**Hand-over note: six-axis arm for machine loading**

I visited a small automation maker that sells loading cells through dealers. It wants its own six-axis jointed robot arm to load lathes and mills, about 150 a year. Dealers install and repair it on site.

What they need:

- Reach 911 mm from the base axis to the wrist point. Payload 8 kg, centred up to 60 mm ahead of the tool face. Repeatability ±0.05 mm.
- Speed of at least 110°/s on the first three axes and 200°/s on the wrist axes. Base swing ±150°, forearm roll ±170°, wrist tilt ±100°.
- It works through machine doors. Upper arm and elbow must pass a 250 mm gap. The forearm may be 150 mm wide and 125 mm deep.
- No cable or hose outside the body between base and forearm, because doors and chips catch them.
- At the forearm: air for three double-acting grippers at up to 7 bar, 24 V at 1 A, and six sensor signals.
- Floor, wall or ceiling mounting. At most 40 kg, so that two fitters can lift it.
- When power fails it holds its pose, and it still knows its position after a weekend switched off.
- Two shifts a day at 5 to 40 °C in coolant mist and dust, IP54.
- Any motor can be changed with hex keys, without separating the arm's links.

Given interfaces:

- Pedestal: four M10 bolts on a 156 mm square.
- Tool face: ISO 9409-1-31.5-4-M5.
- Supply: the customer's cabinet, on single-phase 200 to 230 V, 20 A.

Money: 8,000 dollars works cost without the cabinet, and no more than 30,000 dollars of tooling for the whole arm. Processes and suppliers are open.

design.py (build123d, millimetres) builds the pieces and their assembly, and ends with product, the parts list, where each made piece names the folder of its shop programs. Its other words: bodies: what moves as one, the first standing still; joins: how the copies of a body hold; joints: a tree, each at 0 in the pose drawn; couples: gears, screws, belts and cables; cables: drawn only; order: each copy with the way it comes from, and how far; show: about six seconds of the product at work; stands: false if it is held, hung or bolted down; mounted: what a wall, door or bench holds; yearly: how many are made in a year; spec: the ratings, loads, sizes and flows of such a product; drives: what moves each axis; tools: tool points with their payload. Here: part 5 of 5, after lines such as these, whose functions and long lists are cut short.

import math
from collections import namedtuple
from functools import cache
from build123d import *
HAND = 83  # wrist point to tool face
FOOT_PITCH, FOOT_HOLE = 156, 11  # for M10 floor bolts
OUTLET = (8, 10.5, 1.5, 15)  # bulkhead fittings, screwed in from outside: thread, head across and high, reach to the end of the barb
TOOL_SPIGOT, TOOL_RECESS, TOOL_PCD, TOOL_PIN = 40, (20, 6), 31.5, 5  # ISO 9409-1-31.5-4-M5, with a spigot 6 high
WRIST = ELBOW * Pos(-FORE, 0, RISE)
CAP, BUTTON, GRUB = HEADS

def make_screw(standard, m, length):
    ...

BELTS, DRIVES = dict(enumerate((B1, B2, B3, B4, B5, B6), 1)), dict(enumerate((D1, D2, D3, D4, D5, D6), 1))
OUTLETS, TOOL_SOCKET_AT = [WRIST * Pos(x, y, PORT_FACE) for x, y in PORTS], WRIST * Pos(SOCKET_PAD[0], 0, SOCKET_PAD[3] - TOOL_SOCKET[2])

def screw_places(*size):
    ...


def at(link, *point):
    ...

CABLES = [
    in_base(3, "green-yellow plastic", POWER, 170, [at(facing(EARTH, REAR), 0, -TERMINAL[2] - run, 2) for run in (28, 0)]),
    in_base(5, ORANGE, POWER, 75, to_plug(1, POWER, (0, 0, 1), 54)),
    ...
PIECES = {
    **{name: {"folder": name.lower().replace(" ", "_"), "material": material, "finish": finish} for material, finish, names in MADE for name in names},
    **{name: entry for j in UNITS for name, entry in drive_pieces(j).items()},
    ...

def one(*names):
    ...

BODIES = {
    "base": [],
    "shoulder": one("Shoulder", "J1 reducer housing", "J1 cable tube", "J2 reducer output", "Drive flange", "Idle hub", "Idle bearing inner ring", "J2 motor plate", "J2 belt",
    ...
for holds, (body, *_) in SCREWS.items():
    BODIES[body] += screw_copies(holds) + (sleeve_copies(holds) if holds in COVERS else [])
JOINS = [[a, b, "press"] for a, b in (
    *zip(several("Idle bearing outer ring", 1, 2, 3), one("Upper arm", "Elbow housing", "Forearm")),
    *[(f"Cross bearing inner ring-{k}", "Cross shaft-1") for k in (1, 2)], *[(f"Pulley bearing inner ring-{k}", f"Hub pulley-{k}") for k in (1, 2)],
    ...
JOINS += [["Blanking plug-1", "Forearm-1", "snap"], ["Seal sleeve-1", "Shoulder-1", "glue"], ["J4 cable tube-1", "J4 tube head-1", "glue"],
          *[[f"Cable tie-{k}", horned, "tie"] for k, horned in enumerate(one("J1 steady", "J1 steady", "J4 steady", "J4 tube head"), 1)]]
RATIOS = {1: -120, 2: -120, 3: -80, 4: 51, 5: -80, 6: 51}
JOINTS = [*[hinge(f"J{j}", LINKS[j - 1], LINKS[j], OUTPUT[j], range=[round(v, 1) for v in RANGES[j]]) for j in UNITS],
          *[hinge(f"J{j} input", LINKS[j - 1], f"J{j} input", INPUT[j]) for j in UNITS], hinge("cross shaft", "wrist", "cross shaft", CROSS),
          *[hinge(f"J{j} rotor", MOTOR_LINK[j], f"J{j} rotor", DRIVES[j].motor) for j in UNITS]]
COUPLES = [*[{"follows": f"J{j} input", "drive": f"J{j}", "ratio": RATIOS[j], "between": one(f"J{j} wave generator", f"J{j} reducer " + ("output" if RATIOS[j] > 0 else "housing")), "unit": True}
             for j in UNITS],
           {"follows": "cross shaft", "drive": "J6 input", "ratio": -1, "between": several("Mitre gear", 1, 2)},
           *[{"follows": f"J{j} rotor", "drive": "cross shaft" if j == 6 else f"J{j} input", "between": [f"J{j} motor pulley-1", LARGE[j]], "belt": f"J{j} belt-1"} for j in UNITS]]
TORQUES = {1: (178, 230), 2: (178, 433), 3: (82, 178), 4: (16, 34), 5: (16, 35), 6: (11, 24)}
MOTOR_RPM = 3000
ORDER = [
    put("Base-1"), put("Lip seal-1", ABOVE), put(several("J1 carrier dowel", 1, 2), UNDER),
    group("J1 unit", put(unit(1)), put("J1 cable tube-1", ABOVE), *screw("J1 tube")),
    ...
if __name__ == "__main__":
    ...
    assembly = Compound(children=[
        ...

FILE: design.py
        *[place * make_screw(CAP, 4, 12) for place in screw_places(CAP, 4, 12)],  # Cap screw M4x12
        *[place * make_screw(CAP, 4, 16) for place in screw_places(CAP, 4, 16)],  # Cap screw M4x16
        *[place * make_screw(CAP, 5, 14) for place in screw_places(CAP, 5, 14)],  # Cap screw M5x14
        *[place * make_screw(CAP, 5, 20) for place in screw_places(CAP, 5, 20)],  # Cap screw M5x20
        *[place * make_screw(BUTTON, 3, 6) for place in screw_places(BUTTON, 3, 6)],  # Button screw M3x6
        *[place * make_screw(BUTTON, 4, 8) for place in screw_places(BUTTON, 4, 8)],  # Button screw M4x8
        *[place * make_screw(BUTTON, 4, 10) for place in screw_places(BUTTON, 4, 10)],  # Button screw M4x10
        *[place * make_screw(BUTTON, 4, 16) for place in screw_places(BUTTON, 4, 16)],  # Button screw M4x16
        *[place * make_screw(BUTTON, 4, 20) for place in screw_places(BUTTON, 4, 20)],  # Button screw M4x20
        *[place * make_screw(BUTTON, 4, 25) for place in screw_places(BUTTON, 4, 25)],  # Button screw M4x25
        *[place * make_screw(BUTTON, 5, 10) for place in screw_places(BUTTON, 5, 10)],  # Button screw M5x10
        *[place * make_screw(BUTTON, 5, 12) for place in screw_places(BUTTON, 5, 12)],  # Button screw M5x12
        *[place * make_screw(GRUB, 3, 3) for place in screw_places(GRUB, 3, 3)],  # Set screw M3x3
        *[place * make_screw(GRUB, 4, 6) for place in screw_places(GRUB, 4, 6)],  # Set screw M4x6
        *[place * make_screw(GRUB, 4, 8) for place in screw_places(GRUB, 4, 8)],  # Set screw M4x8
    ])

product = {
    "name": "Six-axis arm, 911 mm, 8 kg",
    "yearly": 150,
    "pieces": PIECES,
    "bodies": BODIES,
    "joins": JOINS,
    "joints": JOINTS,
    "couples": COUPLES,
    "drives": [{"joint": f"J{j}", "by": one(f"J{j} motor stator", f"J{j} motor rotor"), "rated": rated, "peak": peak, "brake": True,
                "speed": round(6 * MOTOR_RPM * BELTS[j].small / BELTS[j].large / abs(RATIOS[j])), **({"with": "J5"} if j == 6 else {})} for j, (rated, peak) in TORQUES.items()],
    "tools": [{"on": "Tool flange-1", "at": list(at(WRIST, -HAND, 0, 0)), "payload_kg": 8}],
    # Rails, all from the cabinet (200 to 230 V, 20 A) through the two sockets of the rear plate:
    #   motors    six servo drivers, 200 V three-phase, each with an overload trip; rated and peak J1 and J2 4.0 / 12 A, J3 2.8 / 8.4 A, J4 1.6 / 4.8 A, J5 and J6 1.1 / 3.3 A
    #             orange cables from the power inlet: U, V, W and earth, 0.75 mm2 to J1, J2 and J3, 0.34 mm2 to J4, J5 and J6
    #             13 of its 13 A pins take J1 to J3 and the earth wire, 24 of its 7.5 A pins J4 to J6 and the brakes
    #             the body is sealed, and the motors shed their heat through their plates into the castings
    #   earth     green-yellow wire from the power inlet to its own screw in the base; the inlet's shell earths the rear plate, and each motor's earth core its link
    #   brakes    24 V 2 A, one output of each driver, 0.3 A a brake: a pair in the same orange cable; springs apply them
    #   encoders  5 V 1 A from the drivers, RS-485: black screened cables from the signal socket, each with a pair for the battery
    #   battery   3.6 V primary AA cell (ER14505) on the battery board behind the shoulder's cable cover, 0.3 mA: grey lead to the plug of the J2 encoder,
    #             whose battery pair joins those of the other five at the back of the signal socket
    #   valves    24 V 0.1 A, six outputs of the controller: seven cores of the grey cable
    #   tool      24 V 1 A, fused, and six inputs of the controller: its other eight cores, which run on from the valves to the socket on the forearm
    #   air       7 bar at most: blue tube from a port in the rear plate to the valve block, six to the outlets, and a white one back to the exhaust port
    #   stop      the buttons on cabinet and pendant cut both safe-torque-off channels of all drivers, and the brake rail; so does an axis that passes its range or speed
    "cables": CABLES,
    "order": ORDER,
    "show": [{"move": {"J1": -85, "J2": -50, "J3": 20, "J5": -60, "J6": 90}, "seconds": 1.3},
             {"move": {"J2": -68, "J3": 22, "J5": -44}, "seconds": 0.6},
             {"move": {"J2": -25, "J3": 15, "J4": 0, "J5": -80}, "seconds": 0.7},
             {"move": {"J1": 90, "J2": -40, "J3": 40, "J4": 90, "J5": 60, "J6": -180}, "seconds": 2.1},
             {"move": {"J2": -58, "J3": 50, "J6": -90}, "seconds": 0.6},
             {"move": {"J1": 0, "J2": 0, "J3": 0, "J4": 0, "J5": 0, "J6": 0}, "seconds": 1.3}],
    "stands": False,
    "mounted": ["Base-1"],
    "spec": {"grams": 33400, "mates": [["Tool flange-1", f"PCD {TOOL_PCD}"], ["Base-1", f"holes {FOOT_PITCH}"]],
             "flows": [{"of": "air", "bar": 7, "in": list(at(outlet, 0, 0, 1 - OUTLET[3])), "out": list(at(outlet, 0, 0, OUTLET[2] - 1)), "bore": 1.5} for outlet in OUTLETS[:1]]},
}
